Hello,

We mould plastic parts and build small gear units for household appliances. We now want a robot vacuum and mop of our own, for homes with pets and mixed floors. It will sell in the upper price class: cost matters, but less than how well it cleans. We plan 200,000 a year. Our largest moulding press closes with 500 tonnes. Our line has powered screwdrivers and bench presses, and nobody who adjusts or fits parts by hand.

It must pass under furniture 90 mm off the floor and between chair legs 400 mm apart, and weigh no more than 5.5 kg. It has to map a room all round itself, cross door sills of 20 mm and travel at 0.2 m/s or more. Plan for 60 W rated power from a 14.4 V battery, and at least an hour at that power. The fan should reach 20 kPa.

Edges are where buyers complain. It must sweep right into a square corner and, running along a wall on its right, mop to within 5 mm of it. On a level floor the mop should press with at least 10 N in all. When wet it must stay off carpet with a 10 mm pile. Long hair must not wind up in it. Between visits to the dock it should hold 150 ml of dust and 50 ml of water.

The dock is already tooled, so these are fixed:
- 20 V on two contacts, 44 mm apart and 31 mm above the floor, at the robot's rear
- water on the centreline, 43 mm above the floor, also at the rear
- a suction nozzle from below for a 37 x 15 mm opening, centred 150 mm ahead of the robot's rearmost point; it seals 20 mm above the floor

It will go for approval to IEC 60335, and a splash from above must not kill it.

Regards

## Design

**What the floor asks**

I design for 4.6 kg, or 45 N. Taking carpet drag as 0.15 of the weight, the wheels must push with 6.8 N. The hard cases are the sill, the wall and the 90 mm gap.

**Decisions**

1. **Seeing all round, yet fitting under a sofa.** A lidar sees all round only from above the lid, where its cap stands 95.8 mm high. A fixed turret therefore fails the 90 mm gap. Mine sinks 16 mm on a lead screw, to 79.8 mm. Lowered, it still looks out through a 100 mm wide slot in the rear wall.

2. **Mopping to the wall.** Two 134.6 mm discs, 135 mm apart, fill the rear. Fixed in place, they would leave 175 - 134.8 = 40 mm unmopped. The right disc therefore hangs on a 55 mm arm that swings 43 degrees and carries its edge out to 172.3 mm. A wider fixed pad would have to stick out of the round body and catch when it turns.

3. **Pressing without losing grip.** A mop drive weighs about 0.19 kg, or 2 N, so weight alone can't give 5 N a pad. A rigid lift could, but every bump would then unload the wheels. Each spindle slides 3.5 mm against a spring, and the lift runs 2 mm past touchdown. That gives an estimated 6 N a pad and leaves about 14 N on the wheels. The same lifts raise the pads 15 mm over carpet.

4. **Crossing sills.** The bumper's underside rides at 10.8 mm. Riding 10 mm higher all the time would make the robot 89.8 mm tall, with no margin. Instead both wheel arms and the caster push down 10 mm when needed. A cord winch pulls each arm. A screw would hold the arm rigid, whereas the cord goes slack and lets the wheel drop up to 30 mm. The caster's fork is a 45 degree cone up to 21 mm, so that a sill slides down it onto the roller. At a high sill the wheels' torque tips the body back, so an 11 mm nylon roller hangs under the rear edge, level with the bumper's underside. It lands before the wet pads, which are lifted 4 mm higher. Its ears start 27 mm left of the centreline, out of the way of the dock's nozzle, whose opening ends at 18.5 mm. With the caster on a 20 mm sill and the wheels 10 mm down, the rear would sink 20 x 163 / 123 = 26.5 mm, and the roller, 20.8 mm up, would take weight off the wheels. As soon as the nose rises, the winches therefore push the wheels down 15 mm: the rear then sinks 15 x 163 / 123 = 19.9 mm, and the roller has 25.8 mm.

5. **One reducer, four times.** Wheels and mops share a 4 x 4 x 3.5 = 56:1 spur train. At the wheel's 0.9 N m peak, the last mesh carries 0.9 / 0.014 = 64 N, about 64 / (5 x 0.8 x 0.3) = 53 MPa at the tooth root. The last pair is therefore sintered bronze on sintered steel, while the lightly loaded first pair is nylon on acetal.

6. **Hair.** A single roller held at both ends winds hair into its bearings. Two 79 mm half rollers, each held only at its outer end, leave a 9.4 mm gap under the suction spout. Spiral fins lead hair to it. The brush frame floats on pivots, and a third winch lifts it.

7. **Corners.** The side brush sweeps an 89 mm radius. Stowed, its axis is 94 mm from a square corner, so it misses. An arm swings it out 59 degrees, to 58 mm from the corner.

8. **Air and water.** The dock's nozzle fixes the bin's port between and ahead of the pads. Air runs from the brush through a rubber bellows, the bin, a pleated filter along the bin's rear wall and the blower to the left grille. The tank holds about 19.5 cm² x 3.4 cm = 66 ml up to its overflow.

9. **Balance.** Tank and mops sit behind the axle, so the battery lies across the front. A 35 x 30 x 28 mm steel block (0.23 kg) in the nose helps. The centre of mass then lies an estimated 12 mm ahead of the axle. A rear skid on the floor would be lighter, but would catch on sills.

**What each axis needs, and has**

Needs are estimates, with friction taken as 0.5 under the pads and 1 under the rollers.

| Axis | Need | Rated / peak |
|---|---|---|
| Wheel | 6.8 N x 35 mm / 2 = 0.12 N m; on a 20 mm sill 20 N x 31.6 mm = 0.63 N m for a moment | 0.22 / 0.9 |
| Wheel arm | 20 N x 54 mm, less 0.2 from its spring = 0.9 N m; 0.95 N m with the wheels 15 mm down and the whole weight on them | 0.95 / 1.7 |
| Caster lift | 45 N x 12 / 123 = 4.4 N | 25 / 40 |
| Mop spin | 0.5 x 6 N x 47 mm = 0.14 N m; 0.18 N m over bumps, at 7.7 N | 0.16 / 0.33 |
| Mop lift | 6 N | 12 / 30 |
| Mop swing | 0.5 x 6 N x 55 mm = 0.17 N m | 0.3 / 0.58 |
| Turret | 1.5 N | 12 / 30 |
| Rollers | 3 N x 19 mm = 0.06 N m | 0.1 / 0.23 |
| Brush lift | 3 N x 38 mm = 0.11 N m | 0.65 / 1 |
| Side brush | 0.2 N x 89 mm = 0.02 N m | 0.03 / 0.11 |
| Side arm | about 0.04 N m | 0.13 / 0.17 |

Wheel axles and mop spindles run in pairs of 685 ball bearings. Each screw lift is guided by a 16 mm bronze bush on a 4 mm pin.

**Making it at 200,000 a year**

- Chassis, deck and bottom cover: moulded flame-retardant PC-ABS, since they surround battery and board. The chassis needs about 0.092 m² x 35 MPa = 3.2 MN, or 330 tonnes. Its rim and bays are drafted 0.6 degrees. A small slide cores the bores for the rear roller's pin.
- Gear cases of wheels, mops and main brush, the mop arm and the wheel hubs: moulded PA6-GF30, for stiffness at walls of mostly 1.6 mm.
- Caster carrier: die-cast zinc, as it takes knocks on a 39 mm arm. Turret carrier: die-cast aluminium.
- Axles: cold-headed steel, ground where bearings sit.
- Plates and brackets: stamped. Pads and gaskets: die cut.
- Bought: motors, blower, lidar, pump, battery, sensors, bearings and screws.

**Leads and hoses**

Units plug into sockets along the main board's edge. Leads to moving modules have free loops. Water runs in 4 mm silicone tube, clear of the lidar's view.

**Putting it together**

1. Build wheels, brush, mops, turret, caster and side arm on the bench.
2. In a wheel, press the outboard bearing onto the axle first, then both into the case, then the inboard bearing by both rings. The fit takes about 0.12 x 50 MPa x π x 5 x 5 = 470 N, more than the roughly 280 N the balls bear.
3. Press on the hub before the cover closes off the axle's end.
4. Fit tank, pump, blower, sensors, winches and lifts into the chassis from above, then rear cover and board.
5. Add wheels, brush, side arm, rear roller and battery from below, then bumper and bottom cover.
6. Screw on the deck; add buttons, front panel, side brush, mops, bin and lid.

For service, the bin lifts out, the mop discs pull off their spindles, and the brush guard unclips so that the rollers come off by hand. The battery is behind the side brush and the bottom cover's ten screws.

**Against the brief**

- 90 mm gap: met, 79.8 mm; 89.8 mm with the chassis raised. The turret must be down.
- 400 mm between legs: met, 350 mm wide with both arms stowed. In a full turn on the spot the side brush's nylon legs need about 393 mm, and only its soft bristles reach further.
- 5.5 kg: met, 4.6 kg.
- All-round mapping: met with the turret up; under furniture it sees only to the rear.
- 20 mm sill: to be tested. The raised bumper and the rear roller clear it by only 0.8 mm, while the lifted brush guard and the side brush hang about 15.5 mm up and have to slide over it; if they catch, the caster and the brush lift need more travel. Square on, the tyres need a grip of 31.6 / 15 = 2.1 at the edge, more than plain rubber gives: their lugs must hook it, or the robot must cross at a slant. Both wheels need 2 x 0.63 = 1.26 N m there, against the 0.5 N m that holds the nose down, so the body tips back onto the rear roller, which takes about 0.76 / 0.163 = 4.7 N and leaves some 40 N on the wheels.
- 0.2 m/s: met, 75 rpm x π x 0.07 m / 60 = 0.27 m/s.
- An hour at 60 W: met, 14.4 V x 6.4 Ah / 60 W = 1.5 h. Hard use at 5.9 A gives 65 minutes but draws 85 W, so whether normal use keeps to the 60 W rating has to be measured.
- 20 kPa: met, the blower is rated at 25 kPa.
- Square corner: to be tested at the right front. The brush reaches 89 mm and needs 58 mm, but its longer nylon leg reaches 42 mm and the front wall is only 28 mm from its axis, so the arm has to yield.
- Mop within 5 mm: not shown. It is 2.7 mm with the body touching the wall; any distance kept by the steering adds to that, and has to be proved to stay under 2.3 mm.
- 10 N on a level floor: 12 N estimated, to be tested. It falls in hollows.
- 10 mm carpet: met, 15 mm of lift.
- Hair, splash and IEC 60335: to be tested.
- 150 ml of dust: about 190 ml estimated, to be tested. 50 ml of water: met, 66 ml, of which about 58 ml lies above the pump's port.
- Dock positions: met, with contacts 44 mm apart and 31 mm up, water on the centreline at 43 mm, and a 37 x 15 mm port 150 mm ahead of the rearmost point, sealing at 20 mm. The charger takes 20 V. The rear roller hangs 10.8 mm up, 34 mm left of the centreline: is your dock's base lower there? If not, the roller has to move.
- 500 tonne press: met, about 330 tonnes.
- No fitting by hand: missed. The bellows, the winch cords and the leads need hands. Can you staff a station for these and the hoses, as I see no cheap way to fit them by machine? The tank is also welded, and windows, magnets and seals are glued: can you add equipment for that, or buy these parts in assembled?
- Cost: not costed.

**Weak spots still open**

- Only about 0.5 N m holds the nose down, against 0.44 N m from both wheels at rated torque. Nearer peak torque, as on a 20 mm sill, the nose rises until the roller under the rear edge lands. If the robot can't cross like that, its centre of mass has to lie 31.6 mm ahead of the axle, above the sill's edge, instead of 12 mm. Weight in the nose alone would take 45 x 19.6 / (123 - 31.6) = 9.7 N and bring the robot to 5.6 kg, over the limit, so heavy parts would have to move forward too.
- The wheel winches have little margin at rated torque, and none with the wheels 15 mm down and the whole weight on them: 22.5 N x 51 mm, less 0.2 = 0.95 N m. They need a gearmotor rated above the present 0.12 N m. The wheel springs are weak on purpose, since stronger ones would raise the body off the mops.
- The bellows stays round to about 2 kPa by estimate; in a blockage it is drawn in. It needs a stiffer wall or a support ring that still lets the brush sink.

design.py (build123d, millimetres) builds the pieces and their assembly, and ends with product, the parts list, where each made piece names the folder of its shop programs. Its other words: bodies: what moves as one, the first standing still; joins: how the copies of a body hold; joints: a tree, each at 0 in the pose drawn; stops: copies that meet at the end of a range; couples: gears, screws, belts and cables; rolls: how it runs on the floor; springs: their two ends; cables: drawn only; order: each copy with the way it comes from, and how far; show: about six seconds of the product at work; along: threaded on before the wire is fixed; bends: pressed aside as the other moves; yearly: how many are made in a year; spec: the ratings, loads, sizes and flows of such a product; drives: what moves each axis. Part 1 of 5:

FILE: design.py
"""Robot vacuum and mop with a retracting lidar turret and a lifting chassis. +y is forward, +x is its right side."""

import math
from functools import cache

from build123d import *


# Mouldings
WALL, SKIN, SHEET, THIN, DRAFT = 3, 2.8, 2.3, 1.6, 0.6  # chassis; bumper and rear wall; deck and duct; gear cases; degrees
SMALL, LARGE = 2.2, 2.9  # thread-forming screws, ISO 7049
PILOT, CLEAR = {SMALL: 1.75, LARGE: 2.3}, {SMALL: 2.5, LARGE: 3.2}
SUNK_HEAD = {SMALL: 3.8, LARGE: 5.5}  # countersunk, ISO 7050
GRIP, EAR_GRIP, SEAT_L = 6, 8.6, 5  # depths of pilot holes, and of a press seat
TIGHT, FILLED, REAMED, BOND = 0.09, 0.08, 0.02, 0.04  # under size: moulded, glass-filled and reamed press seats; over size: glued seats
PIN_FIT = 0.99  # a moulded seat for a steel pin, as a share of the pin
MAGNET, LEAD_IN = (6, 3), 0.4  # LEAD_IN: the chamfer at which a press starts
SIDES = (1, -1)  # right, left

# Skin
HEIGHT, TOP, DECK = 79.8, 79.5, 77
CEILING = DECK - SHEET
REAR_R, LID_R, PANEL_R, DECK_FRONT_R = 174.4, 171.3, 162, 155.5
SKIRT_Z, REAR_EDGE_Z, SKIRT_RAMP = 16, 22.8, (-52, -84)
CORNER_Y, RETURN = -15.5, (166.5, -9)
SEAM_Y, SEAM_R, SEAM_GAP = 41.5, 640, 0.4
TOP_WINDOW, TOP_WINDOW_Y, GATE_ROOM = (14.5, 9, 3), 145.3, 0.2
BUTTON_Y, BUTTON_W, BUTTON_L, BUTTON_TRAVEL = 110, 15.5, 39, 0.25
BUTTON_FLANGE = (DECK - 1.7, DECK - 0.5)  # free of the panel, so that no tolerance holds a switch shut
MICROPHONES = [(-24, 122), (24, 122), (0, 80.5)]
GRILLE_Y, GRILLE_L, GRILLE_Z, GRILLE_PITCH, GRILLE_SLOT, GRILLE_SLOTS = -35.5, 21, 25.5, 4.5, 2, 8
REAR_COVER_X = 67
REAR_WINDOW_X, REAR_WINDOW_Z, REAR_WINDOW = 49.5, 52.5, (27, 7, 2)
REAR_WINDOW_R = REAR_R - 0.5
LIDAR_SLOT, LIDAR_SLOT_Z = (100, 9, 3), 67.5  # 100 degrees of view to the rear
PORT, PORT_Z, CONTACT_X, CONTACT_Z, CONTACT_Y = (30, 6, 2.9), 43, 22, 31, -168.5
BEACON = (6, 5, 4)  # the dock-beacon receivers
CONTACT = (-4, 19, -4.5, 4.5)  # about its screw
REAR_EARS = [(side * 35, -163) for side in SIDES]
REAR_TABS, TAB_W, TAB_R = (-58, 0, 58), 8, (168.9, 171.1)  # these hook the rear cover's top edge into the deck

# Bumper
BUMPER_Y, BUMPER_R, BUMPER_END, BUMPER_Z, BUMPER_TRAVEL = 3, 174, -4.5, 12.8, 3.5
RIB_R, RIB_Z, RIB_H, RIB_END = 175, 17.5, 4.5, 5
ARCH_ANGLE, ARCH_Z, ARCH_TOP, ARCH_FOOT = 53, 33, 43, 62  # over the side arm: half widths at its top and foot
RECESS_ANGLE, RECESS_Z, RECESS = 13.5, 46.5, (33, 39, 3)
FRONT_WINDOW, FRONT_WINDOW_Z = (48, 18, 6), 48
STRIP_R, STRIP_T, STRIP_SCREW_R = (159, 173), 2, 170
STRIPS = {1: (-1, 32, (3, 28)), -1: (74, 181, (77, 103, 130, 152, 177))}  # from, to, screws, in degrees
LUG_X, LUG_Y, LUG, LUG_PLAY, BUMPER_SPRING_L = 151, 21, (9, 4, 7), 0.4, 22
FLAG_Y, FLAG_T = 120.4, 1.8  # the tips of the two flags, which break the bump sensors' beams after 1.5 of travel

# Chassis
BELLY, FLOOR, REAR_FLOOR, REAR_T, STEP_Y = 11, 13, 23.1, 2.5, -11
FLOOR_TOP, REAR_TOP = FLOOR + WALL, REAR_FLOOR + REAR_T
RIM_R, RIM_IN, RIM_Z, CHASSIS_REAR_R, COVER_R = 165.8, 162.2, 74.2, 171.1, 155
ROOF, HUMP, TYRE_ROOF, MOTOR_ROOF, BATTERY_ROOF, WELL_ROOF = 55, 67, 72.6, 46.5, 53, 29
ROOF_TOP = ROOF + WALL
DIVIDER = (98.2, 100.4)
WELL_Z, REAR_WALL, RIB_T, BIN_RIB_Y = 71.7, (63.5, -62), 2.4, -53.6  # the rear inner wall: from that x outward, behind that y
RIBS = [((side * x0, y0), (side * x1, y1), z) for side in SIDES
        for x0, y0, x1, y1, z in ((70, 93, 133, 95, 55), (99.2, 77, 99.2, 94, 55), (85, 68, 85, 93.4, 55), (70, 80, 99.2, 80, 55),
                                  (142, -3, 163, -3, 55), (142, 11, 163, 11, 55), (142, 26, 161, 26, 55))]
RIBS += [((-64, 109), (-84, 139), 55), ((-108, 95), (-108, 109), 55), ((-108, 109), (-115, 116), 55), ((-93, 94), (-93, 134.5), 55), ((32, 150), (34, 160), 55),
         ((-37, BIN_RIB_Y), (112, BIN_RIB_Y), 66), ((112, BIN_RIB_Y), (142, BIN_RIB_Y), 50), ((142.2, -33), (142.2, -66), 50), ((142.2, -66), (151, -66), 50),
         *[((side * 14, -100), (side * 14, -162), 31.5) for side in SIDES]]
DECK_POSTS = [(-70, 134, FLOOR), (32, 150, FLOOR), (0, -62, REAR_FLOOR),
              *[(side * x, y, z) for x, y, z in ((130, 60, MOTOR_ROOF), (153, -66, REAR_FLOOR), (84, -144.4, REAR_FLOOR)) for side in SIDES]]
COVER_SCREWS = [(-72, 122), (44, 122), *[(side * x, y) for x, y in ((85, 80), (110, 82), (149, 34)) for side in SIDES], (-100, 108), (22, 114.5)]
PANEL_PEG, PANEL_HOOKS, PANEL_HOOK, PANEL_CATCH = (60, 60), [(141, 55), (78, 130)], (1.4, 6, 0.5), DECK - 6  # on each side; a hook's thickness, width and barb
MAGNETS = [(side * x, y) for x, y in ((76, 28), (42, -154)) for side in SIDES]
CLIFF, CLIFF_H, CLIFF_LEDGE = (12, 7), 9, 1
CLIFFS = [(side * x, y, z, side * turn) for x, y, z, turn in ((52, 141, FLOOR, -20), (124.5, 82, FLOOR, 0), (150.5, -28, REAR_FLOOR, 90)) for side in SIDES]
CARPET, CARPET_D = (33, 131), 12
BATTERY, BATTERY_Y, BATTERY_PAD, BATTERY_PAD_T = (135, 38, 38), 88, (30, 24, 2), 3  # eight 18650 cells
BATTERY_PLUG, BATTERY_PLUG_AT = (12, 8, 1), (-46, 98)
# With a full tank and wet mops lifted, the counterweight keeps the centre of mass 12 ahead of the axle: 0.52 N m against the wheels' rated 0.44.
WEIGHT, WEIGHT_AT, WEIGHT_SCREW, WEIGHT_REST = (35, 30, 28), (34.3, 125.8, WELL_ROOF + WALL), (33, 118), (48, 129)

# Gears, module and teeth
FINE, COARSE, SHIFT, DEEP, BACKLASH, GEAR_PIN = 0.6, 0.8, 0.3, 0.1, 0.06, 2
PINION, REDUCER_WHEEL, LAST_PINION, LAST_WHEEL = 12, 48, 10, 35
STAGE = FINE * (PINION + REDUCER_WHEEL) / 2
REDUCER_MESHES = [(PINION, REDUCER_WHEEL), (PINION, REDUCER_WHEEL), (LAST_PINION, LAST_WHEEL)]
REDUCER_PLANES, REDUCER_DEPTH, REDUCER_R = (0.3, 3.1, 6.4), 11.7, 17.2
FIRST_GEAR, SECOND_GEAR, OUTPUT_FACE = (2.5, 5.9), (3, 8.3), 5  # face of the wheel, length with the pinion
BEARING, JOURNAL, ABUTMENT = (5, 11, 5), 5.005, 9.4  # ball bearing 685, on a k5 journal
THIN_BEARING = (7, 11, 3)  # ball bearing MR117ZZ, on a gear's hub
HEAD_AF, HEAD_L, COLLAR, KEY_AF, KEY_L = 7, 7, 0.8, 4.2, 5

# Micro gearmotors (N20, and the shorter N10) and the lifts that they drive
GEARMOTOR, GEARMOTOR_SCREWS, N20_CAN, N10_CAN, ENCODER_L = (12, 10, 9), 4.5, 15, 12, 3.5  # the gearbox, and what lies behind it
PLATE_T, PLATE_POSTS, DOWEL_Y, DOWEL_D, MOTOR_BOSS, MOTOR_PILOT = 1, 11.5, 3.4, 1.6, 4, 4.05
PLATE = (2 * PLATE_POSTS + 7, GEARMOTOR[1] + 1)
GUIDE_X, GUIDE_D, GUIDE_FOOT, HOOD_Z, NUT_Z, LEAD = 20, 4, 22, -11.5, 3.2, 0.7
NUT, NUT_FLANGE, BUSH = (7, 3.1), (9, 0.7), (6, 16)  # the bronze bush runs on its pin with 0.03 of play: 0.1 degree of tilt
LIFT_Z, GUIDE_SEAT_L = 51, 7.5
WINCH_Z, WINCH_FOOT, WINCH_SCREWS, DRUM_D, CORD_D = 67, 7.5, (10.5, -7), 7, 0.8
DRUM_BORE, DRUM_FLANGE, DRUM_JOURNAL, DRUM_Z, KEEPER_R = (2.92, 2.42), 11, 5.5, (2.5, 3.3, 6.3, 8.3, 10.3), 5.85  # along the shaft: flange, barrel, flange, journal
CORD_AT = (DRUM_Z[1] + DRUM_Z[2]) / 2

# Drive wheels
WHEEL_D, WHEEL_W, HUB_D, TRACK, WHEEL_Y, LUGS = 70, 22, 54, 256, 3, 20  # the tyre grows by 0.8 on its hub, and then clears its bay by 2.2
WHEEL_CASE_X, WHEEL_ARM, WHEEL_TILT, WHEEL_DROP, HORN, HORN_EYE = 116, 3 * STAGE, 4, 33, 35, 39
WHEEL_PIVOT = (WHEEL_Y + WHEEL_ARM * math.cos(math.radians(WHEEL_TILT)), WHEEL_D / 2 - WHEEL_ARM * math.sin(math.radians(WHEEL_TILT)))
WHEEL_GEARS = [(WHEEL_ARM - k * STAGE, 0) for k in range(4)]
WHEEL_EARS = [(x, side * y) for x, y in ((9, 16.8), (45, 15.5)) for side in SIDES]
SLEEVE_D, SLEEVE_L, SADDLES = 28.6, 26, ((116.3, 118.7), (139, 141.4))
SPRING_X, SPRING_POST_Y, PEG_D, WHEEL_WINCH, HORN_SLOT = 109, -13, 4, (94, 10.8), 21.8

# Caster
CASTER, CASTER_D, CASTER_W, CASTER_TRAIL, CASTER_STROKE, WELL_R = (0, 134), 22, 16, 8, 10, 21.5
CASTER_LIFT, CASTER_LIFT_TURN, CASTER_LIFT_Z, STEM_D, STEM_Z = (-39, 133), 55, 44, 7, (27, 48)
FORK_R, FORK_NOSE = WELL_R - 1.2, (3.8, 4.5)  # the fork is a cone of 45 degrees from this radius and height up: sills slide down it onto the roller
REAR_ROLLER_D, REAR_ROLLER_W, REAR_ROLLER_EAR = 11, 8, 5.8
REAR_ROLLER = (-34, -160, BUMPER_Z - STRIP_T + REAR_ROLLER_D / 2)  # level with the bumper's underside, between the left pad and the way of the dock's nozzle

# Main brush, in y and z
ROLLER, ROLLER_D, ROLLER_L, TUNNEL_R, BRUSH_X, BRUSH_Z = (22, 19), 38, 79, 20.5, 84.5, 5
BRUSH_PIVOT, BRUSH_LIFT, BRUSH_DROP, TRUNNION_D, STOP_D, CROSS_AF = (60, 19), 12, 4, 6, 4, 3
CROSS_L = 2 * BRUSH_X + 24
CROSS_WHEEL, CROSS_PINION, IDLER, ROLLER_WHEEL = 42, 16, 34, 40
CROSS_AT, BRUSH_MOTOR_ANGLE, BRUSH_MOTOR_L = (46.5, 33), 100, 37.8
BRUSH_PLANES, BRUSH_DEPTH, BRUSH_FACE = (2.3, 6), 9.6, 3.3
BRUSH_SCREWS = [(-1.3, 7.6), (58, 7.6), (27, 42.6)]
SPOUT_D, SPOUT_Y, SPOUT_Z, CUFF_L, HOOKS_X, HOOK_Z = 26, 16, 44.6, 2.8, 40, 15
BELLOWS_T, BELLOWS_FOLD, BELLOWS_PITCH, BELLOWS_NECK, BELLOWS_HOLE = 0.8, 5.6, 2.7, 17, 37.6
BLADE, BLADE_Y, BLADE_L = [(-6, 3), (-6, 2), (-1.4, 2), (1.4, 0), (2, 0), (0, 3)], 4, 2 * BRUSH_X - 4
BRUSH_WINCH, CORD_POST = (47, 51), (52, 36, 44)

# Side brush
SIDE_PIVOT, SIDE_ARM, SIDE_ANGLE, SIDE_SWING = (81, 137), 45, -42.5, 59
SIDE_R, SIDE_Z, SIDE_DISC = (13.5, 17.5), (13.4, 25.2, 28), 21
SIDE_WHEEL, SIDE_SECTOR, SIDE_PINION_ANGLE, SIDE_PLANES = 38, 50, 225, (0.3, 3.1, 5.9)
SIDE_GEARS = [(k * SIDE_ARM / 3, 0) for k in range(4)]
SIDE_SCREWS, SIDE_COLLAR_D, SIDE_SQUARE, SIDE_MOTOR_Z = [(-8.5, 0), (36.5, 13), (36.5, -13)], 25, 5.4, 35
SIDE_MOTOR_L, SIDE_MOTOR_SCREWS, SIDE_POST, SIDE_FLAG_Z = 25, 6.5, 4.7, 36
LEG_Z = (5.5, 9.5)
LEGS = [((-4, 6), (-1, 20), (8, 29), (43, 50)), ((6, 4), (24, 9), (40.5, 2), (87, -19))]  # root, bend, end, tip of the bristles

# Mops
MOP, MOP_ARM, MOP_SWING, MOP_STROKE = (67.5, -90), 55, 43, 15
MOP_PIVOT = (MOP[0], MOP[1] - MOP_ARM)
PAD_R, PAD_T, PAD_HOLE, PAD_TUFTS = 67.3, 4.5, 30, 90
DISC_R, DISC_SPOKES, DISC_WINDOWS, DISC_WINDOW_R = 65, 30, 8, (36, 46.5)
MOP_CASE_Z, MOP_SKEW, MOP_LIFT, MOP_SECTOR, MOP_PINION_ANGLE, MOP_MOTOR_Z = 26.2, 20, (-27.2, 10), 70, 172, 36
MOP_POST_D, MOP_ARM_Z, MOP_MOTOR_D, MOP_MOTOR_L = 8, (26, 29, 48), 24.2, 16
NOZZLES, DRAIN = [(99.7, -57.9), (-28, -76)], (-79, -121)  # both nozzles lie over the discs' windows, the right one through its swing
# The lifts run on by MOP_PRESS after the pads touch; the spindles slide up against their springs, and have MOP_FLOAT in all.
MOP_PRESS, MOP_FLOAT, MOP_HEAD, MOP_SPRING = 2, 3.5, (6.6, 10.6), (6.4, 0.55)

# Turret
TURRET, TURRET_D, TURRET_HOLE, TURRET_STROKE = (0, -124.3), 52, 54, 16
TURRET_LIFT, CAGE_EAR_R, CAGE_EARS, LIDAR_SCREW_R = (0, -88), 28.6, (45, 135, 270), 16
PLATFORM_Z = LIFT_Z + HOOD_Z + 2.2

# Air and water
BIN_DEEP, BIN_SHELF, BIN_Z = (-38, 96.5, -52, -10.2), (-26, 65, 36), (REAR_TOP, 59.1, 75)
BIN_END = (111, -19.6)  # it reaches on behind the right wheel
BIN_GUARD = [(-27.8, -8), (-27.8, 39.4), (16, 39.4)]  # a wall between the bin's shelf and the leads
VESSEL, SEAL_W = 2.2, 2.45  # the wall of bin and tank
FILTER, FILTER_X, FILTER_Y, PLENUM, FRAME_T, PLEAT = (96.6, 41.8, 9), -32.65, -49.2, 7.8, 1.4, 2.5  # 40 cm2 of face, along the bin's rear wall
FILTER_MOUTH, FILTER_BOX, GASKET_T, INLET_GASKET, INLET_FACE = (34.4, FILTER[1] + 2 * FRAME_T, 1), 10.6, 4, (24, 36), 3.5
DUMP, DUMP_Y, DUMP_Z, FLAP_T, FLAP_TAB = (37, 15, 2), -24, 20, 2.6, 4.2  # the emptying port in the bin's floor, ahead of and between the pads
BLOWER, BLOWER_D, MOUNT_D, MOUNT_X, DUCT_Z = (-44, -30.3, 47.5), 40, 31, (-45.5, -92), 70
DUCT = [(-44, -9.5), (-97, -9.5), (-97, -38), (-141, -38), (-141, -62), (-92, -62), (-92, -51), (-44, -51)]
DUCT_SCREWS, DUCT_NOTCH = [(-50, -3, ROOF), (-76, -3, ROOF), (-120, -50, REAR_FLOOR)], -60
TANK, TANK_Z = [(-90, -68), (-138, -68), (-143, -84), (-121, -113), (-90, -139)], (30, 72)
TANK_EARS, TANK_PORT_Y, TANK_VENT, NIPPLE_D, NIPPLE_BORE = [(-84.5, -113), (-146, -74.5)], -127, (-110, -90), 3.4, 1.5
TANK_PORTS = [(TANK_PORT_Y, 36), (TANK_PORT_Y, 56), (DRAIN[1], 66)]  # to the pump, from the dock, overflow
PUMP, PUMP_SCREWS = (-53, -138, 30), [(-9, -14), (9, -14)]

# Board and sensors
BOARD_Z, BOARD_T = 63.5, 1.6
BOARD = [(-96, 70), (96, 70), (96, 104), (62, 112), (46, 136), (20, 152), (-20, 152), (-60, 134), (-96, 108)]
BOARD_SCREWS = [(-62, 78, BATTERY_ROOF), (62, 78, BATTERY_ROOF), (-12, 100, BATTERY_ROOF), (13, 124, WELL_ROOF)]
SOCKETS = {  # where each mouth lies on the board's edge, and the way that it faces
    "left wheel": (-96, 78.9, 180), "thermistor": (-96, 90.6, 180), "battery": (-96, 100.8, 180), "right wheel": (96, 81, 0), "right mop": (96, 97, 0),
    "blower": (-27.6, 70, 270), "brush": (-12.2, 70, 270), "water": (0.2, 70, 270), "contacts": (12.6, 70, 270), "brush winch": (24.4, 70, 270), "turret": (37, 70, 270),
    "right winch": (71.5, 70, 270), "side laser": (80.6, 70, 270), "right sensors": (81.2, 107.5, 77), "mop swing": (69.5, 110.2, 77),
    "side brush": (56.6, 120.1, 34), "carpet": (50.3, 129.5, 34), "speaker": (41, 139.1, 58), "range": (9, 152, 90), "camera": (-11.8, 152, 90),
    "caster": (-36, 144.8, 114), "left sensors": (-48, 139.4, 114), "left winch": (-72, 125.3, 126), "left mop": (-82.2, 118, 126)}
PLUG_ROOM, PLUG_ROOM_Z = (12, 16, 1), 75.6  # over the battery's socket
SPREADER, SPREADER_Z, SPREADER_T, SPREADER_SCREWS, PROCESSOR = (-34, 92, 70, 108), 58, 3, [(-28, 85), (64, 101)], (34, 99)
SPLASH_Z, SPLASH_T, THERMAL_PAD, THERMAL_T = 73, 1.4, (28, 18, 1), 3
RANGE_SENSOR = (10, 6, 2.4)  # it stands on the splash cover, 0.2 under the top window
CAMERA, CAMERA_SCREWS = (0, 150, 40), [(side * 10, 146.5) for side in SIDES]
SIDE_LASER, LASER_LUG, SIDE_PANE = (141, 49.7, 52), 2.2, (21, 29, 4)
SPEAKER, SPEAKER_TURN = (153.5, -42, 30), -12
BUMP_SENSORS, DROP_SENSORS, SENSOR_REACH, ANTENNA = (108, 109.2, 60), (104.6, 72, 61), 8.5, (82, 50, ROOF_TOP)


# ---------------------------------------------------------------- outlines and features


def polar(r, angle, centre=(0, 0)):
    return centre[0] + r * math.cos(math.radians(angle)), centre[1] + r * math.sin(math.radians(angle))


def bearing_to(a, b):
    return math.degrees(math.atan2(b[1] - a[1], b[0] - a[0]))


def turned(angle):
    return Rot(0, 0, angle)


def disc(r, centre=(0, 0)):
    return Face(Wire.make_circle(r, Plane((*centre, 0))))


def hull(*discs, grow=0):
    """The outline round discs (x, y, r), given anticlockwise."""
    normals = [bearing_to(a, b) - math.degrees(math.acos((a[2] - b[2]) / math.dist(a[:2], b[:2]))) for a, b in zip(discs, discs[1:] + discs[:1])]
    edges = []
    for k, here in enumerate(discs):
        ahead, start, sweep = discs[(k + 1) % len(discs)], normals[k - 1], (normals[k] - normals[k - 1]) % 360
        edges.append(Edge.make_three_point_arc(*(polar(here[2] + grow, start + sweep * part, here) for part in (0, 0.5, 1))))
        edges.append(Edge.make_line(polar(here[2] + grow, normals[k], here), polar(ahead[2] + grow, normals[k], ahead)))
    return Face(Wire(edges))


def oblong(x0, x1, y0, y1, r=1, grow=0):
    x0, x1 = sorted((x0, x1))
    return hull((x0 + r, y0 + r, r), (x1 - r, y0 + r, r), (x1 - r, y1 - r, r), (x0 + r, y1 - r, r), grow=grow)


def pane(w, h, r, grow=0):
    return oblong(-w / 2, w / 2, -h / 2, h / 2, r, grow)


def upward(face):
    return face if face.normal_at().Z > 0 else -face


def contour(points, r=0, grow=0):
    """A polygon with its corners rounded to r."""
    anticlockwise = sum(a[0] * b[1] - a[1] * b[0] for a, b in zip(points, points[1:] + points[:1])) > 0
    face = Face(Wire.make_polygon(points if anticlockwise else points[::-1]))
    face = face.fillet_2d(r, face.vertices()) if r else face
    return upward(Face(face.outer_wire().offset_2d(grow)) if grow else face)


def wedge(r0, r1, start, end, centre=(0, 0)):
    """A sector of a ring."""
    inner, outer = ([polar(r, a, centre) for a in (start, (start + end) / 2, end)] for r in (r0, r1))
    return upward(Face(Wire([Edge.make_three_point_arc(*outer), Edge.make_line(outer[2], inner[2]), Edge.make_three_point_arc(*inner[::-1]), Edge.make_line(inner[0], outer[0])])))


def hexagon(across, r=0):
    return contour([polar(across / math.sqrt(3), 60 * k) for k in range(6)], r)


def d_shape(d=3, flat=2.5):
    """The section of a micro gearmotor's shaft."""
    y = flat - d / 2
    x = math.sqrt(d * d / 4 - y * y)
    return upward(Face(Wire([Edge.make_three_point_arc((-x, y), (0, -d / 2), (x, y)), Edge.make_line((x, y), (-x, y))])))


@cache
def teeth(module, count, shift=0.0, deep=0.0):
    """An involute gear's outline, 20 degrees, with a tooth on +x; deep teeth bear more error in their centre distance."""
    pressure = math.radians(20)
    pitch = module * count / 2
    base, tip, root = pitch * math.cos(pressure), pitch + module * (0.9 + deep + shift), pitch - module * (1.2 + 2 * deep - shift)

    def half(r):
        roll = math.acos(min(1, base / r))
        return math.degrees((math.pi / 2 + 2 * shift * math.tan(pressure) - BACKLASH / module) / count + math.tan(pressure) - pressure - math.tan(roll) + roll)

    radii, edges = (root, (max(root, base) + tip) / 2 - 0.1 * module, tip), []
    for k in range(count):
        up, down = ([polar(r, 360 * k / count + way * half(r)) for r in radii] for way in (-1, 1))
        edges += [Edge.make_three_point_arc(*up), Edge.make_line(up[2], down[2]), Edge.make_three_point_arc(*down[::-1]),
                  Edge.make_line(down[0], polar(root, 360 * (k + 1) / count - half(root)))]
    return Face(Wire(edges))


def in_mesh(centres, meshes, first=0):
    """Places for the gears of a train, each turned so that its teeth lie in the gaps of the one before."""
    angles = [first]
    for a, b, (driver, driven) in zip(centres, centres[1:], meshes):
        line = bearing_to(a, b)
        angles.append(line + 180 + 180 / driven - (angles[-1] - line) * driver / driven)
    return [Pos(*centre) * turned(angle) for centre, angle in zip(centres, angles)]


def prism(outline, z0, z1, draft=DRAFT):
    """The outline lies at z0; the sides lean in toward z1."""
    way = Vector(0, 0, abs(z1 - z0))
    solid = Solid.extrude_taper(outline, way, draft) if draft else Solid.extrude(outline, way)
    return Pos(0, 0, z0) * (solid if z1 > z0 else solid.mirror(Plane.XY))


def peg(d, z0, z1, draft=DRAFT, at=(0, 0)):
    """A round pin, d across at its free end z1 and drafted toward its root z0."""
    height, plane = abs(z1 - z0), Plane((*at[:2], z0), x_dir=(1, 0, 0), z_dir=(0, 0, z1 - z0))
    return Solid.make_cone(d / 2 + height * math.tan(math.radians(draft)), d / 2, height, plane) if draft else Solid.make_cylinder(d / 2, height, plane)


def lead_in(d, z0, z1, size=LEAD_IN, at=(0, 0)):
    return Solid.make_cone(d / 2 + size, d / 2 - 0.1, size + 0.1, Plane((*at, z0), x_dir=(1, 0, 0), z_dir=(0, 0, z1 - z0)))


def block(x0, x1, y0, y1, z0, z1):
    return Solid.make_box(abs(x1 - x0), abs(y1 - y0), abs(z1 - z0), Plane((min(x0, x1), min(y0, y1), min(z0, z1))))


def along_x(outline, x0, x1):
    """An outline in y and z, drawn along x."""
    return Plane.YZ * prism(outline, x0, x1, 0)


def facing(angle, z, centre=(0, 0)):
    """A wall's frame: its z points outward at that angle and its y upward."""
    return Plane((*centre, z), x_dir=(*polar(1, angle + 90), 0), z_dir=(*polar(1, angle), 0)).location


class Pad(BasePartObject):
    """An extrusion with draft."""

    def __init__(self, outline, z0, z1, draft=DRAFT, mode=Mode.ADD):
        super().__init__(prism(outline, z0, z1, draft), mode=mode)


class Pocket(Pad):
    """A cut with draft, its mouth at z0."""

    def __init__(self, outline, z0, z1, draft=DRAFT):
        super().__init__(outline, z0, z1, draft, Mode.SUBTRACT)


class Boss(BasePartObject):
    """A round boss, d across at its free end z1."""

    def __init__(self, d, z0, z1, draft=DRAFT, mode=Mode.ADD):
        super().__init__(peg(d, z0, z1, draft), mode=mode)


class Bore(Boss):
    """A cored hole, its mouth at z0."""

    def __init__(self, d, z0, z1, draft=0):
        super().__init__(d, z0, z1, draft, Mode.SUBTRACT)


class LeadIn(BasePartObject):
    """The chamfer at the mouth z0 of a hole of diameter d that runs toward z1."""

    def __init__(self, d, z0, z1, size=LEAD_IN):
        super().__init__(lead_in(d, z0, z1, size), mode=Mode.SUBTRACT)


class Countersink(BasePartObject):
    """A clearance hole from the face z0 through to z1, sunk for a screw's head."""

    def __init__(self, screw, z0, z1):
        head, hole = SUNK_HEAD[screw] / 2, CLEAR[screw] / 2
        super().__init__(peg(2 * hole, z0, z1, 0) + Solid.make_cone(head, hole, head - hole, Plane((0, 0, z0), x_dir=(1, 0, 0), z_dir=(0, 0, z1 - z0))), mode=Mode.SUBTRACT)


def socket_hole(outline, z0, z1, length=SEAT_L):
    """A press seat: straight at its bottom z1, behind a tapered lead-in from z0."""
    start = z1 - math.copysign(length, z1 - z0)
    lead = prism(upward(Face(outline.outer_wire().offset_2d(0.15, Kind.INTERSECTION))), z0, start, 2)
    return [lead, prism(outline, start, z1, 0)]


def waisted(d, z0, z1, x, slot):
    """A slot along x, cored from both ends and d across in the middle."""
    r, middle = (d + (z1 - z0) * math.tan(math.radians(DRAFT))) / 2, (z0 + z1) / 2
    return [prism(hull((x - slot, 0, r), (x + slot, 0, r)), end, middle) for end in (z0, z1)]


def gear_tray(outline, ears, rim, back):
    """A gear case's floor and wall, with screw bosses that are drafted both ways, and their pilot holes."""
    way = math.copysign(1, back - rim)
    outside = prism(outline(0), rim, back)
    tray = outside.fuse(*[peg(4.4, rim, back, at=at) for at in ears]) - prism(outline(-THIN), rim, back - way * THIN)
    tray = tray.fuse(*[peg(4.2, back - way, rim, at=at) & prism(outline(-0.8), rim, back) for at in ears])
    return tray.cut(*[peg(PILOT[SMALL], rim, rim + way * EAR_GRIP, 0, at) for at in ears]).clean()


def cover_spigot(outline, face, inward, *gaps):
    """The lip by which a cover finds its gear case before its pins enter; gaps: outlines where gears and bosses stand."""
    tip = face + 1.2 * inward
    lip = prism(outline(-THIN - 0.08), face, tip, 12) - prism(outline(-THIN - 1.3), face, tip, 0)
    return lip.cut(*[prism(gap, face, tip, 0) for gap in gaps])


def screw_post(at, under, top, screw=SMALL, grip=GRIP):
    """A boss on a floor whose underside is at under: its body, and its pilot hole with the coring beneath."""
    d, coring = (5, 2.6) if screw == SMALL and top - under < 36 else (7, 4)
    holes = [peg(PILOT[screw], top + 0.1, top - grip, 0, at), Solid.make_cone(PILOT[screw] / 2, PILOT[screw] / 2 + 0.4, 0.4, Plane((*at[:2], top - 0.3)))]
    if top - grip - under > 4:
        holes.append(peg(coring, under - 0.1, top - grip - 1.5, at=at))
    return [peg(d, under + 1, top, at=at)], holes


def rib(a, b, under, top):
    """An upright rib from a to b."""
    return Pos(*a) * turned(bearing_to(a, b)) * prism(oblong(-0.6, math.dist(a, b) + 0.6, -RIB_T / 2, RIB_T / 2, 0.6), under, top, 0.5)


def spot(place, x=0, y=0, z=0):
    return tuple((place * Pos(x, y, z)).position)


def lift_posts(place, under):
    """A lift's seat on a floor: two posts for the motor plate and two bosses for the guide pins."""
    bodies, holes, face = [], [], spot(place)[2]
    for side in SIDES:
        body, pilot = screw_post(spot(place, side * PLATE_POSTS), under, face)
        pin = spot(place, side * GUIDE_X)
        bodies += [*body, peg(8, under + 1, face - 13.5, at=pin)]
        holes += [*pilot, *socket_hole(disc(GUIDE_D * PIN_FIT / 2, pin[:2]), face - 13.5, face - GUIDE_FOOT, GUIDE_SEAT_L), peg(2.6, under - 0.1, face - GUIDE_FOOT + 1, 1, pin)]
    return bodies, holes


def lift_hood(place, tight):
    """What a lift's moving part has in common: a hood over the motor, a seat for the nut, one for the guide bush, and a slot for the second pin."""
    top = NUT_Z + NUT[1]
    bodies = [prism(pane(35.6, 16, 3), HOOD_Z, NUT_Z + 2), peg(NUT[0] + 3.6, NUT_Z + 1, top), peg(BUSH[0] + 3, HOOD_Z, top, at=(GUIDE_X, 0)), peg(8, HOOD_Z, top, at=(-GUIDE_X, 0))]
    holes = [prism(pane(32.2, 13.2, 1.6), HOOD_Z - 0.1, NUT_Z), peg(NUT[0] - tight, 0, 10, 0), lead_in(NUT[0] - tight, NUT_Z, top, 0.3), lead_in(NUT[0] - tight, top, NUT_Z, 0.3),
             peg(BUSH[0] - tight, HOOD_Z, HOOD_Z + BUSH[1], 0, (GUIDE_X, 0)), lead_in(BUSH[0] - tight, HOOD_Z, top, 0.3, (GUIDE_X, 0)), peg(GUIDE_D + 0.5, top, HOOD_Z + BUSH[1], 1, (GUIDE_X, 0)),
             *waisted(GUIDE_D + 0.15, HOOD_Z, top, -GUIDE_X, 0.15)]
    return [place * b for b in bodies], [place * h for h in holes]


# ---------------------------------------------------------------- where the modules stand

FLIP = Rot(180, 0, 0)
WHEEL_AT = [Plane((side * WHEEL_CASE_X, WHEEL_Y, WHEEL_D / 2), x_dir=(0, *polar(1, -WHEEL_TILT)), z_dir=(side, 0, 0)).location for side in SIDES]
MOP_AT = [Pos(side * MOP[0], MOP[1]) * turned(side * 90) for side in SIDES]
MOP_DRIVE_AT = [at * Pos(0, 0, MOP_PRESS) for at in MOP_AT]
MOP_LID_Z, SPINDLE_Z = MOP_CASE_Z + THIN + REDUCER_DEPTH, MOP_CASE_Z - 2 * BEARING[2]
MOP_GEARS = [polar(STAGE, MOP_SKEW + 90), polar(STAGE * math.sqrt(2), MOP_SKEW + 45), polar(STAGE, MOP_SKEW), (0, 0)]
MOP_EARS = [*[polar(16.9, MOP_SKEW + 90 * k - 90, polar(STAGE / 2, MOP_SKEW + 90 * k, MOP_GEARS[3 - k])) for k in range(2)], polar(15.7, MOP_SKEW + 98, polar(STAGE / 2, MOP_SKEW, MOP_GEARS[0])), polar(17.6, 235)]
MOP_LIFT_AT = Pos(*MOP_LIFT, LIFT_Z) * turned(90)
MOP_ARM_AT = Pos(*MOP_PIVOT) * turned(90)
SIDE_AT = Pos(*SIDE_PIVOT) * turned(SIDE_ANGLE)
SIDE_BRUSH = polar(SIDE_ARM, SIDE_ANGLE, SIDE_PIVOT)
SIDE_PINION = polar(FINE * (SIDE_SECTOR + PINION) / 2, SIDE_PINION_ANGLE, SIDE_PIVOT)
MOP_PINION = polar(FINE * (MOP_SECTOR + PINION) / 2, MOP_PINION_ANGLE, MOP_PIVOT)
SWING_AT = [Pos(*at, z) * turned(angle + 90) * FLIP for at, z, angle in ((SIDE_PINION, SIDE_MOTOR_Z, SIDE_PINION_ANGLE), (MOP_PINION, MOP_MOTOR_Z, MOP_PINION_ANGLE))]
LIFT_AT = [*[at * MOP_LIFT_AT for at in MOP_AT], Pos(*TURRET_LIFT, LIFT_Z), Pos(*CASTER_LIFT, CASTER_LIFT_Z) * turned(CASTER_LIFT_TURN)]
WINCH_AT = [*[facing(90 - side * 90, WINCH_Z, (side * WHEEL_WINCH[0], WHEEL_WINCH[1])) for side in SIDES], facing(0, WINCH_Z, BRUSH_WINCH)]
BRUSH_MOTOR = polar(FINE * (PINION + CROSS_WHEEL) / 2, BRUSH_MOTOR_ANGLE, CROSS_AT)
SIDE_WINDOW_AT = facing(RECESS_ANGLE + 1.4, RECESS_Z + 3.5)
BEACON_AT = [facing(90 + side * math.degrees(math.asin(REAR_WINDOW_X / REAR_WINDOW_R)), REAR_WINDOW_Z) * Pos(0, 0, 2.03 - REAR_WINDOW_R) for side in SIDES]
PUMP_AT, SPEAKER_AT = Pos(*PUMP), Pos(*SPEAKER) * turned(SPEAKER_TURN)
BUMP_AT = [Pos(side * BUMP_SENSORS[0], *BUMP_SENSORS[1:]) * turned(90) for side in SIDES]
SENSOR_AT = [*[Pos(side * DROP_SENSORS[0], *DROP_SENSORS[1:]) * turned(-90) for side in SIDES],  # each looks at its target from 1 away: the wheel arms' horns,
             *[at * Pos(*polar(REDUCER_R + 1 + SENSOR_REACH, MOP_SKEW + 45, MOP_GEARS[1]), 30.5) * turned(MOP_SKEW + 225) for at in MOP_AT],  # the mop drives, stowed and down,
             Pos(-10, TURRET_LIFT[1] + 9 + SENSOR_REACH, LIFT_Z + HOOD_Z - 0.5) * turned(-90),  # the turret, down,
             SIDE_AT * Pos(SIDE_COLLAR_D / 2 + 1 + SENSOR_REACH, 0, SIDE_FLAG_Z) * turned(180)]  # and the side arm's flag, stowed
CLIFF_AT = [Pos(x, y, z) * turned(turn) for x, y, z, turn in CLIFFS]


def idler_centre():
    """The brush idler stands below the line from the roller to the cross shaft."""
    a, b, d = FINE * (IDLER + ROLLER_WHEEL) / 2, FINE * (IDLER + CROSS_PINION) / 2, math.dist(ROLLER, CROSS_AT)
    return polar(a, bearing_to(ROLLER, CROSS_AT) - math.degrees(math.acos((a * a + d * d - b * b) / (2 * a * d))), ROLLER)


IDLER_AT = idler_centre()
STOP_AT = [polar(math.dist(BRUSH_PIVOT, IDLER_AT), bearing_to(BRUSH_PIVOT, IDLER_AT) - angle, BRUSH_PIVOT) for angle in (-BRUSH_DROP, BRUSH_LIFT)]  # the brush's stop peg, down and up


# ---------------------------------------------------------------- skin


def top_outline():
    """Lid and front panel together."""
    corner, notch = polar(LID_R, -4.8), polar(PANEL_R, -3, (0, BUMPER_Y))
    edges = [Edge.make_three_point_arc((-corner[0], corner[1]), (0, -LID_R), corner), Edge.make_line(corner, notch),
             Edge.make_three_point_arc(notch, (0, BUMPER_Y + PANEL_R), (-notch[0], notch[1])), Edge.make_line((-notch[0], notch[1]), (-corner[0], corner[1]))]
    face = Face(Wire(edges))
    return face.fillet_2d(4, face.vertices())


@cache
def top_sheet():
    with BuildPart() as sheet:
        Pad(top_outline(), DECK, TOP, 0)
        fillet(sheet.edges().group_by(Axis.Z)[-1], 1.6)
    return sheet.part


def button_outline(grow=0):
    reach = (BUTTON_L - BUTTON_W) / 2
    return hull((0, -reach, BUTTON_W / 2), (0, reach, BUTTON_W / 2), grow=grow)


@cache
def make_lid():
    with BuildPart() as lid:
        add(top_sheet())
        Pad(disc(SEAM_R - SEAM_GAP / 2, (0, SEAM_Y - SEAM_R)), DECK - 1, TOP + 1, 0, Mode.INTERSECT)
        with Locations(TURRET):
            Bore(TURRET_HOLE, TOP, DECK)
        chamfer(lid.faces().sort_by(Axis.Z)[-1].inner_wires()[0].edges(), 0.6)
        with Locations(*MAGNETS):
            Boss(9, DECK, DECK - 2)
            Bore(MAGNET[0] + BOND, DECK - 2, DECK + 1)
    return lid.part


@cache
def make_front_panel():
    with BuildPart() as panel:
        add(top_sheet())
        Pocket(disc(SEAM_R + SEAM_GAP / 2, (0, SEAM_Y - SEAM_R)), DECK - 1, TOP + 1, 0)
        with Locations((0, TOP_WINDOW_Y)):
            Pocket(pane(*TOP_WINDOW), TOP, DECK, 0)
        with Locations((0, BUTTON_Y)):
            Pocket(button_outline(0.2), TOP, DECK, 0)
        with Locations(*MICROPHONES):
            Bore(1.4, TOP, DECK)
        # underneath: two pegs place it, and four hooks hold it
        thick, wide, barb = PANEL_HOOK
        hook = [(-thick, DECK + 0.5), (0, DECK + 0.5), (0, PANEL_CATCH), (barb, PANEL_CATCH - 0.3), (barb, PANEL_CATCH - 0.7), (-0.4, PANEL_CATCH - 2.4), (0.2 - thick, PANEL_CATCH - 2.4)]
        for side in SIDES:
            with Locations((side * PANEL_PEG[0], PANEL_PEG[1])):
                Boss(2.4, DECK, DECK - 3, 5)
            for x, y in PANEL_HOOKS:
                with Locations(Pos(side * x, y) * turned(90 - side * 90)):
                    add((Plane.XZ * prism(contour(hook), -wide, wide, 0)) & prism(oblong(-3, 3, -wide / 2, wide / 2, 0.3), DECK + 0.5, PANEL_CATCH - 3))
    return panel.part


@cache
def make_top_window():
    with BuildPart() as window:
        Pad(pane(TOP_WINDOW[0] - GATE_ROOM, *TOP_WINDOW[1:], -0.03), 0, TOP - DECK, 0)
    return window.part


@cache
def make_button():
    """Half of the pair; the other is the same piece turned round."""
    reach, half = (BUTTON_L - BUTTON_W) / 2, BUTTON_W / 2

    def outline(grow, start):
        return hull((-half + 0.6, start + 0.6, 0.6 + grow), (half - 0.6, start + 0.6, 0.6 + grow), (0, reach, half + grow))

    with BuildPart() as button:
        Pad(outline(0, 0.2), BUTTON_FLANGE[1], HEIGHT, 1)
        fillet(button.edges().group_by(Axis.Z)[-1], 0.4)
        Pad(outline(1.2, 1.3), *BUTTON_FLANGE, 1)  # flange under the panel
        with Locations((0, BUTTON_L / 4)):
            Pocket(pane(11, 13, 4), BUTTON_FLANGE[0], HEIGHT - 1.8, 1)
            Boss(3.2, HEIGHT - 1, BOARD_Z + BOARD_T + 5)
    return button.part


def skirt_outline(r, corner_y, nose, ahead):
    """The rear wall's plan: an arc that turns in toward the bumper's ends."""
    x = math.sqrt(r * r - corner_y * corner_y)
    points = [(x, corner_y), nose, *([(nose[0], ahead), (-nose[0], ahead)] if ahead else []), (-nose[0], nose[1]), (-x, corner_y)]
    face = Face(Wire([Edge.make_three_point_arc(points[-1], (0, -r), points[0]), *[Edge.make_line(a, b) for a, b in zip(points, points[1:])]]))
    return face.fillet_2d(3 if not ahead else 1.2, [v for v in face.vertices() if corner_y - 0.01 < v.Y < nose[1] + (0.01 if ahead else -0.01)])


def skirt_hollow():
    return prism(skirt_outline(REAR_R - SKIN, CORNER_Y - 1, (RETURN[0], RETURN[1] - 3), 10), SKIRT_Z - 1, CEILING)


def rear_notch():
    return prism(oblong(-REAR_COVER_X - 0.4, REAR_COVER_X + 0.4, -220, -140), REAR_EDGE_Z - 1, CEILING, 0.5)


@cache
def rear_shell():
    """Deck and rear cover are cut from this."""
    with BuildPart() as shell:
        Pad(skirt_outline(REAR_R, CORNER_Y, RETURN, 0), SKIRT_Z, DECK)
        add(skirt_hollow(), mode=Mode.SUBTRACT)
    return shell.part


def skirt_edge(lift=0):
    """All that lies under the rear wall's lower edge, which rises over the mops."""
    return along_x(contour([(SKIRT_RAMP[0], SKIRT_Z + lift), (SKIRT_RAMP[1], REAR_EDGE_Z + lift), (-260, REAR_EDGE_Z + lift), (-260, -40), (260, -40), (260, SKIRT_Z + lift)]), -260, 260)


def grille(side):
    """Eight slots: the speaker's on the right, the exhaust's on the left."""
    slot = oblong(GRILLE_Y - GRILLE_L / 2, GRILLE_Y + GRILLE_L / 2, -GRILLE_SLOT / 2, GRILLE_SLOT / 2, 0.9)
    return [along_x(Pos(0, GRILLE_Z + k * GRILLE_PITCH) * slot, side * 160, side * 180) for k in range(GRILLE_SLOTS)]


def bin_outline(grow=0, shelf=True):
    (x0, x1, y0, y1), (s0, s1, ahead), (end, step) = BIN_DEEP, BIN_SHELF, BIN_END
    return contour([(x0, y0), (end, y0), (end, step), (x1, step), (x1, y1), *[(s1, y1), (s1, ahead), (s0, ahead), (s0, y1)] * shelf, (x0, y1)], 4, grow)


def rear_tabs(r0, r1, z0, z1, grow=0):
    """Short pieces of a ring, at the rear cover's tabs."""
    ring = prism(wedge(r0, r1, 240, 300), z0, z1, 0)
    return [ring & block(x - TAB_W / 2 - grow, x + TAB_W / 2 + grow, -180, -140, z0, z1) for x in REAR_TABS]


def plug_room():
    x, y, _ = SOCKETS["battery"]
    return Pos(x + 4.5, y) * pane(*PLUG_ROOM)

@cache
def make_deck():
    edge = REAR_R - (DECK - SKIRT_Z) * math.tan(math.radians(DRAFT))
    with BuildPart() as deck:
        add(rear_shell())
        with BuildSketch(Plane.XZ):
            Polygon((edge - 2.4, DECK), (edge + 0.1, DECK - 2), (edge + 2, DECK + 1), align=None)
        revolve(axis=Axis.Z, mode=Mode.SUBTRACT)  # the bevel under the lid's edge
        Pad(disc(DECK_FRONT_R), CEILING, DECK, 0)
        add([skirt_edge(), rear_notch(), *grille(1), *grille(-1)], mode=Mode.SUBTRACT)
        # under the lid and the panel
        with Locations(*[at[:2] for at in DECK_POSTS]):
            Boss(9.6, DECK - 1, WELL_Z)
            Bore(6.4, DECK, WELL_Z + 2.2, 1)
            Bore(CLEAR[LARGE], DECK, WELL_Z)
        with Locations(*MAGNETS):
            Boss(12.4, DECK - 1, DECK - 6.4)
            Bore(9.5, DECK, DECK - 2.1)
            Bore(MAGNET[0] + BOND, DECK, DECK - 5.1)
        for side in SIDES:  # a hole and a slot for the front panel's pegs, and the catches of its hooks
            x, y = side * PANEL_PEG[0], PANEL_PEG[1]
            add(prism(hull((x - 0.5, y, 1.55), (x + 0.5, y, 1.55)) if side < 0 else disc(1.55, (x, y)), DECK, CEILING, 0), mode=Mode.SUBTRACT)
            for x, y in PANEL_HOOKS:
                with Locations(Pos(side * x, y) * turned(90 - side * 90)):
                    Pad(oblong(-4.4, 1.9, -5.4, 5.4), CEILING + 0.5, PANEL_CATCH)
                    Pocket(oblong(-2.6, 0.1, -3.6, 3.6, 0.4), DECK, PANEL_CATCH)
        add(rear_tabs(TAB_R[0] - 0.1, TAB_R[1] + 0.1, CEILING, DECK, 0.4), mode=Mode.SUBTRACT)
        for at in WINCH_AT:  # these keep the cords on the drums
            x, y, _ = spot(at, z=(DRUM_Z[0] + DRUM_Z[3]) / 2)
            Pad(Pos(x, y) * pane(7, 2, 0.5), CEILING + 0.5, WINCH_Z + KEEPER_R + 0.1)
        with Locations(*MICROPHONES):
            Bore(3, DECK, CEILING)
        Pocket(plug_room(), CEILING, PLUG_ROOM_Z, 5)
        with Locations(*[spot(LIFT_AT[2], side * GUIDE_X)[:2] for side in SIDES]):  # these steady the turret's guides
            Bore(GUIDE_D + 0.25, CEILING, DECK, 5)
        add([prism(outline, CEILING - 1, DECK + 1, 0) for outline in (bin_outline(0.6), disc(TURRET_HOLE / 2, TURRET), Pos(0, BUTTON_Y) * button_outline(2), Pos(0, TOP_WINDOW_Y) * pane(*RANGE_SENSOR[:2], 0.5, 0.4))], mode=Mode.SUBTRACT)
    return deck.part


def rear_opening(size, x, z, grow=0):
    return facing(-90, z, (x, 0)) * prism(pane(*size, grow), 150, 180, 0)


@cache
def make_rear_cover():
    inward = facing(90, 0)
    with BuildPart() as cover:
        add(rear_shell())
        add(prism(oblong(-REAR_COVER_X, REAR_COVER_X, -190, -140), REAR_EDGE_Z, CEILING - 0.1, 0.5), mode=Mode.INTERSECT)
        for side in SIDES:  # seats of the charging contacts and screw lugs
            with Locations(inward * Pos(-side * CONTACT_X, CONTACT_Z)):
                Pad(pane(15, 10, 1.5), -171.8, CONTACT_Y, 1)
            with Locations(inward * Pos(-side * (CONTACT_X - 11), CONTACT_Z)):
                Boss(4.6, -172.5, CONTACT_Y)
                Bore(PILOT[SMALL], CONTACT_Y, CONTACT_Y - 4.4)
            x, y = side * abs(REAR_EARS[0][0]), REAR_EARS[0][1]
            add(inward * prism(oblong(-x - 3.6, -x + 3.6, 30, 32.2, 0.4), -169.6, y + 3))
            Pocket(hull((x, y, CLEAR[SMALL] / 2), (x, y + 6, CLEAR[SMALL] / 2 + 0.2)), 29, 33, 0)
        add([*rear_tabs(TAB_R[0], REAR_R - 1.8, CEILING - 2.4, CEILING - 0.1), *rear_tabs(*TAB_R, CEILING - 0.1, DECK - 0.3)])
        with Locations(inward * Pos(0, PORT_Z)):  # the refill port's funnel
            Pad(pane(*PORT, 1.8), -172.4, -168.5, 1)
            Pocket(pane(*PORT), -175, -170.3, 1)
            Boss(8.6, -169, -165)
            Bore(5 + BOND, -165, -171)
        add([rear_opening(LIDAR_SLOT, 0, LIDAR_SLOT_Z), *[rear_opening(REAR_WINDOW, side * REAR_WINDOW_X, REAR_WINDOW_Z) for side in SIDES],
             *[rear_opening((11.5, 6.5, 1), side * CONTACT_X, CONTACT_Z) for side in SIDES]], mode=Mode.SUBTRACT)
    return cover.part


@cache
def make_rear_window():
    """Dark pane before a dock-beacon receiver; turned over, it serves the other side."""
    with BuildPart() as window:
        Boss(2 * REAR_WINDOW_R, -5, 5, 0)
        Bore(2 * REAR_WINDOW_R - 4, -5, 5)
        add(rear_opening((REAR_WINDOW[0], REAR_WINDOW[1] - GATE_ROOM, REAR_WINDOW[2]), REAR_WINDOW_X, 0, -0.03), mode=Mode.INTERSECT)
    return window.part


@cache
def make_contact():
    with BuildPart() as contact:
        Pad(oblong(*CONTACT), 0, 0.5, 0)
        Bore(CLEAR[SMALL], 0, 0.5)
    return contact.part


def arch(lift=0, start=120):
    """The opening in the bumper's lower edge through which the side arm swings."""
    outline = contour([(-ARCH_FOOT - 18, BUMPER_Z - 19), (ARCH_FOOT + 18, BUMPER_Z - 19), (ARCH_TOP, ARCH_Z), (-ARCH_TOP, ARCH_Z)], 7, lift)
    return facing(ARCH_ANGLE, 0, (0, BUMPER_Y)) * prism(outline, start, 300, 0)


def recess():
    """The flared opening before the side laser."""
    frame = facing(RECESS_ANGLE, RECESS_Z, (0, BUMPER_Y))
    return frame * prism(pane(*RECESS, 4), BUMPER_R + 2, BUMPER_R - 5, 40)


def front_opening(grow=0, reach=180):
    return facing(90, FRONT_WINDOW_Z) * prism(pane(*FRONT_WINDOW, grow), 170, reach, 0)


@cache
def bumper_shell():
    lean = (75 - RIB_Z) * math.tan(math.radians(DRAFT))
    outer, inner = BUMPER_R - lean, BUMPER_R - SKIN - lean
    with BuildPart() as shell:
        with BuildSketch(Plane.XZ.offset(-BUMPER_Y)):
            with BuildLine():
                Polyline((inner, 74), (BUMPER_R - SKIN, BUMPER_Z), (BUMPER_R - 0.15, BUMPER_Z), (BUMPER_R, RIB_Z + 1), (outer, 75))
                ThreePointArc((outer, 75), (171.4, 78.5), (168, 79))
                ThreePointArc((168, 79), (166.5, 78.1), (165.6, DECK - 0.3))
                Polyline((165.6, DECK - 0.3), (STRIP_R[0], DECK - 0.3), (STRIP_R[0], CEILING), (inner - 0.7, CEILING), (inner, 74))
            make_face()
        revolve(axis=Axis((0, BUMPER_Y, 0), (0, 0, 1)))
    return shell.part


def strip_screws(side):
    return [polar(STRIP_SCREW_R, angle, (0, BUMPER_Y)) for angle in STRIPS[side][2]]


@cache
def bumper_rib():
    """The rubbing rib, which follows the lower edge over the arch."""
    ring = prism(disc(RIB_R, (0, BUMPER_Y)), RIB_Z, 60) - prism(disc(BUMPER_R - 1.5, (0, BUMPER_Y)), RIB_Z, 60, 0)
    with BuildPart() as rib:
        add([block(-200, 200, RIB_END, 200, RIB_Z - 1, RIB_Z + RIB_H), arch(RIB_H)])
        add(ring, mode=Mode.INTERSECT)
    return rib.part


def behind_bumper():
    return prism(oblong(-230, 230, -200, BUMPER_END + 0.5), TOP + 1, BUMPER_Z - 1)


@cache
def make_bumper():
    with BuildPart() as bumper:
        add(bumper_shell())
        add(behind_bumper(), mode=Mode.SUBTRACT)
        for side in SIDES:  # the top rim's ends are mitred
            Pocket(contour([(side * 165.2, 2.4), (side * 171.2, BUMPER_END - 0.6), (side * 150, BUMPER_END - 0.6), (side * 150, 2.4)]), TOP + 1, CEILING - 0.3, 0)
        add(bumper_rib())
        with Locations(*strip_screws(1), *strip_screws(-1)):
            Boss(4.2, CEILING + 0.5, BUMPER_Z)
            Bore(PILOT[SMALL], BUMPER_Z, BUMPER_Z + 9)
        for side in SIDES:  # flags for the bump sensors
            x = side * BUMP_SENSORS[0]
            add(prism(oblong(x - FLAG_T / 2, x + FLAG_T / 2, FLAG_Y, FLAG_Y + 30, 0.4), CEILING + 0.5, BUMP_SENSORS[2] - 0.5) & peg(2 * BUMPER_R - 3.4, 0, TOP, 0, (0, BUMPER_Y)))
        add([arch(), recess(), front_opening()], mode=Mode.SUBTRACT)
    return bumper.part


@cache
def make_front_window():
    with BuildPart() as window:
        add(bumper_shell())
        add(front_opening(-0.03), mode=Mode.INTERSECT)
    return window.part


def bumper_inside():
    """The room inside the bumper's wall, seen from the side opening: z points outward."""
    return facing(RECESS_ANGLE, RECESS_Z, (0, BUMPER_Y)).inverse() * prism(disc(BUMPER_R - SKIN, (0, BUMPER_Y)), BUMPER_Z, TOP + 20)


def bezel_mouth():
    return prism(pane(*RECESS, 1), BUMPER_R - 1.5, BUMPER_R - 6.2, 32)


@cache
def make_laser_bezel():
    """Carries the flare of the bumper's side opening on inward."""
    with BuildPart() as bezel:
        Pad(pane(*RECESS, 4), BUMPER_R - 1.5, BUMPER_R - 6.2, 32)
        add(bezel_mouth(), mode=Mode.SUBTRACT)
        add(bumper_inside(), mode=Mode.INTERSECT)
    return bezel.part


def rim_cone(grow=0):
    """The outside of the chassis' rim, seen from the side window: z points outward."""
    return SIDE_WINDOW_AT.inverse() * prism(disc(RIM_R + grow), FLOOR, RIM_Z)


@cache
def make_side_window():
    with BuildPart() as window:
        Pad(pane(*SIDE_PANE), RIM_R - 5, RIM_R + 5, 0)
        add(rim_cone(1.4), mode=Mode.INTERSECT)
        add(rim_cone(), mode=Mode.SUBTRACT)
    return window.part


def bumper_strip(side):
    """Screwed under the bumper, it reaches under the chassis."""
    start, end, _ = STRIPS[side]
    with BuildPart() as strip:
        Pad(wedge(*STRIP_R, start, end, (0, BUMPER_Y)), BUMPER_Z - STRIP_T, BUMPER_Z, 0)
        Pad(oblong(side * (LUG_X - LUG[0] / 2), side * 163, LUG_Y, LUG_Y + 6), BUMPER_Z - STRIP_T, BUMPER_Z, 0)
        with Locations((side * LUG_X, LUG_Y + LUG[1] / 2)):
            Pad(pane(*LUG[:2], 1), BUMPER_Z, BUMPER_Z + LUG[2])
        with Locations(*strip_screws(side)):
            Countersink(SMALL, BUMPER_Z - STRIP_T, BUMPER_Z)
    return strip.part


@cache
def make_short_strip():
    return bumper_strip(1)


@cache
def make_long_strip():
    return bumper_strip(-1)


@cache
def make_turret_cap():
    with BuildPart() as cap:
        Boss(TURRET_D, 0, 1, 0)
    return cap.part


@cache
def make_turret_cage():
    top = HEIGHT - 1
    with BuildPart() as cage:
        Boss(TURRET_D - 1.4, PLATFORM_Z, top)
        for angle in CAGE_EARS:
            Pad(hull((*polar(22, angle), 4), (*polar(CAGE_EAR_R, angle), 2.8)), PLATFORM_Z, PLATFORM_Z + THIN, 0)
        Bore(TURRET_D - 1.4 - 2 * THIN, PLATFORM_Z, top - THIN, DRAFT)
        with Locations(*[polar(CAGE_EAR_R, angle) for angle in CAGE_EARS]):
            Bore(CLEAR[SMALL], PLATFORM_Z, PLATFORM_Z + THIN)
    return cage.part


@cache
def make_mop_disc():
    base, face, rim = PAD_T, PAD_T + 1.8, PAD_T + 2.8
    head, stub = MOP_HEAD[0], SPINDLE_Z + MOP_PRESS - MOP_FLOAT - 0.3
    pitch, (inner, outer) = 360 / DISC_WINDOWS, DISC_WINDOW_R
    window = wedge(inner, outer, -pitch / 2 + 4.5, pitch / 2 - 4.5)
    with BuildPart() as mop:
        with BuildSketch(Plane.XZ):
            Polygon((0, base - 2), (PAD_HOLE / 2 - 0.3, base - 2), (PAD_HOLE / 2 - 0.3, base), (60, base), (60, rim), (57.5, rim), (56.5, face), (50, face), (49.5, rim - 0.3),
                    (33, rim - 0.3), (32, face - 0.3), (0, face - 0.3), align=None)
        revolve(axis=Axis.Z)
        with BuildSketch(Plane.XY.offset(base)):  # a sprung rim on slanted spokes
            Circle(DISC_R)
            Circle(DISC_R - 1.6, mode=Mode.SUBTRACT)
            with PolarLocations(61.7, DISC_SPOKES):
                Rectangle(6.2, 1.4, rotation=45)
        extrude(amount=rim - base)
        with PolarLocations(0, DISC_WINDOWS):
            Pocket(window.fillet_2d(2.5, window.vertices()), base - 1, rim, 0)
        with PolarLocations(0, DISC_WINDOWS, pitch / 2):  # ribs that sweep in to the hub
            Pad(wedge(19.2, 20.8, 88, 160, (34, -20)), face - 0.5, rim, 0)
        Boss(31.5, face - 0.5, rim, 0)
        Bore(28.5, rim, face - 0.3)
        Boss(12, face - 0.5, stub)  # drive stub with its hexagon socket and magnet
        Pocket(hexagon(HEAD_AF + 0.25), stub, head, 0.5)
        LeadIn(HEAD_AF + 1.2, stub, head, 0.6)
        Bore(MAGNET[0] + BOND, head, head - MAGNET[1])
    return mop.part


def pad_outline():
    """The pad's edge of microfibre loops."""
    return [polar(PAD_R - 1.5 * (k % 2), 180 * k / PAD_TUFTS) for k in range(2 * PAD_TUFTS)]


@cache
def make_mop_pad():
    with BuildPart() as pad:
        Pad(contour(pad_outline()), 0, PAD_T, 0)
        Bore(PAD_HOLE, 0, PAD_T)
    return pad.part
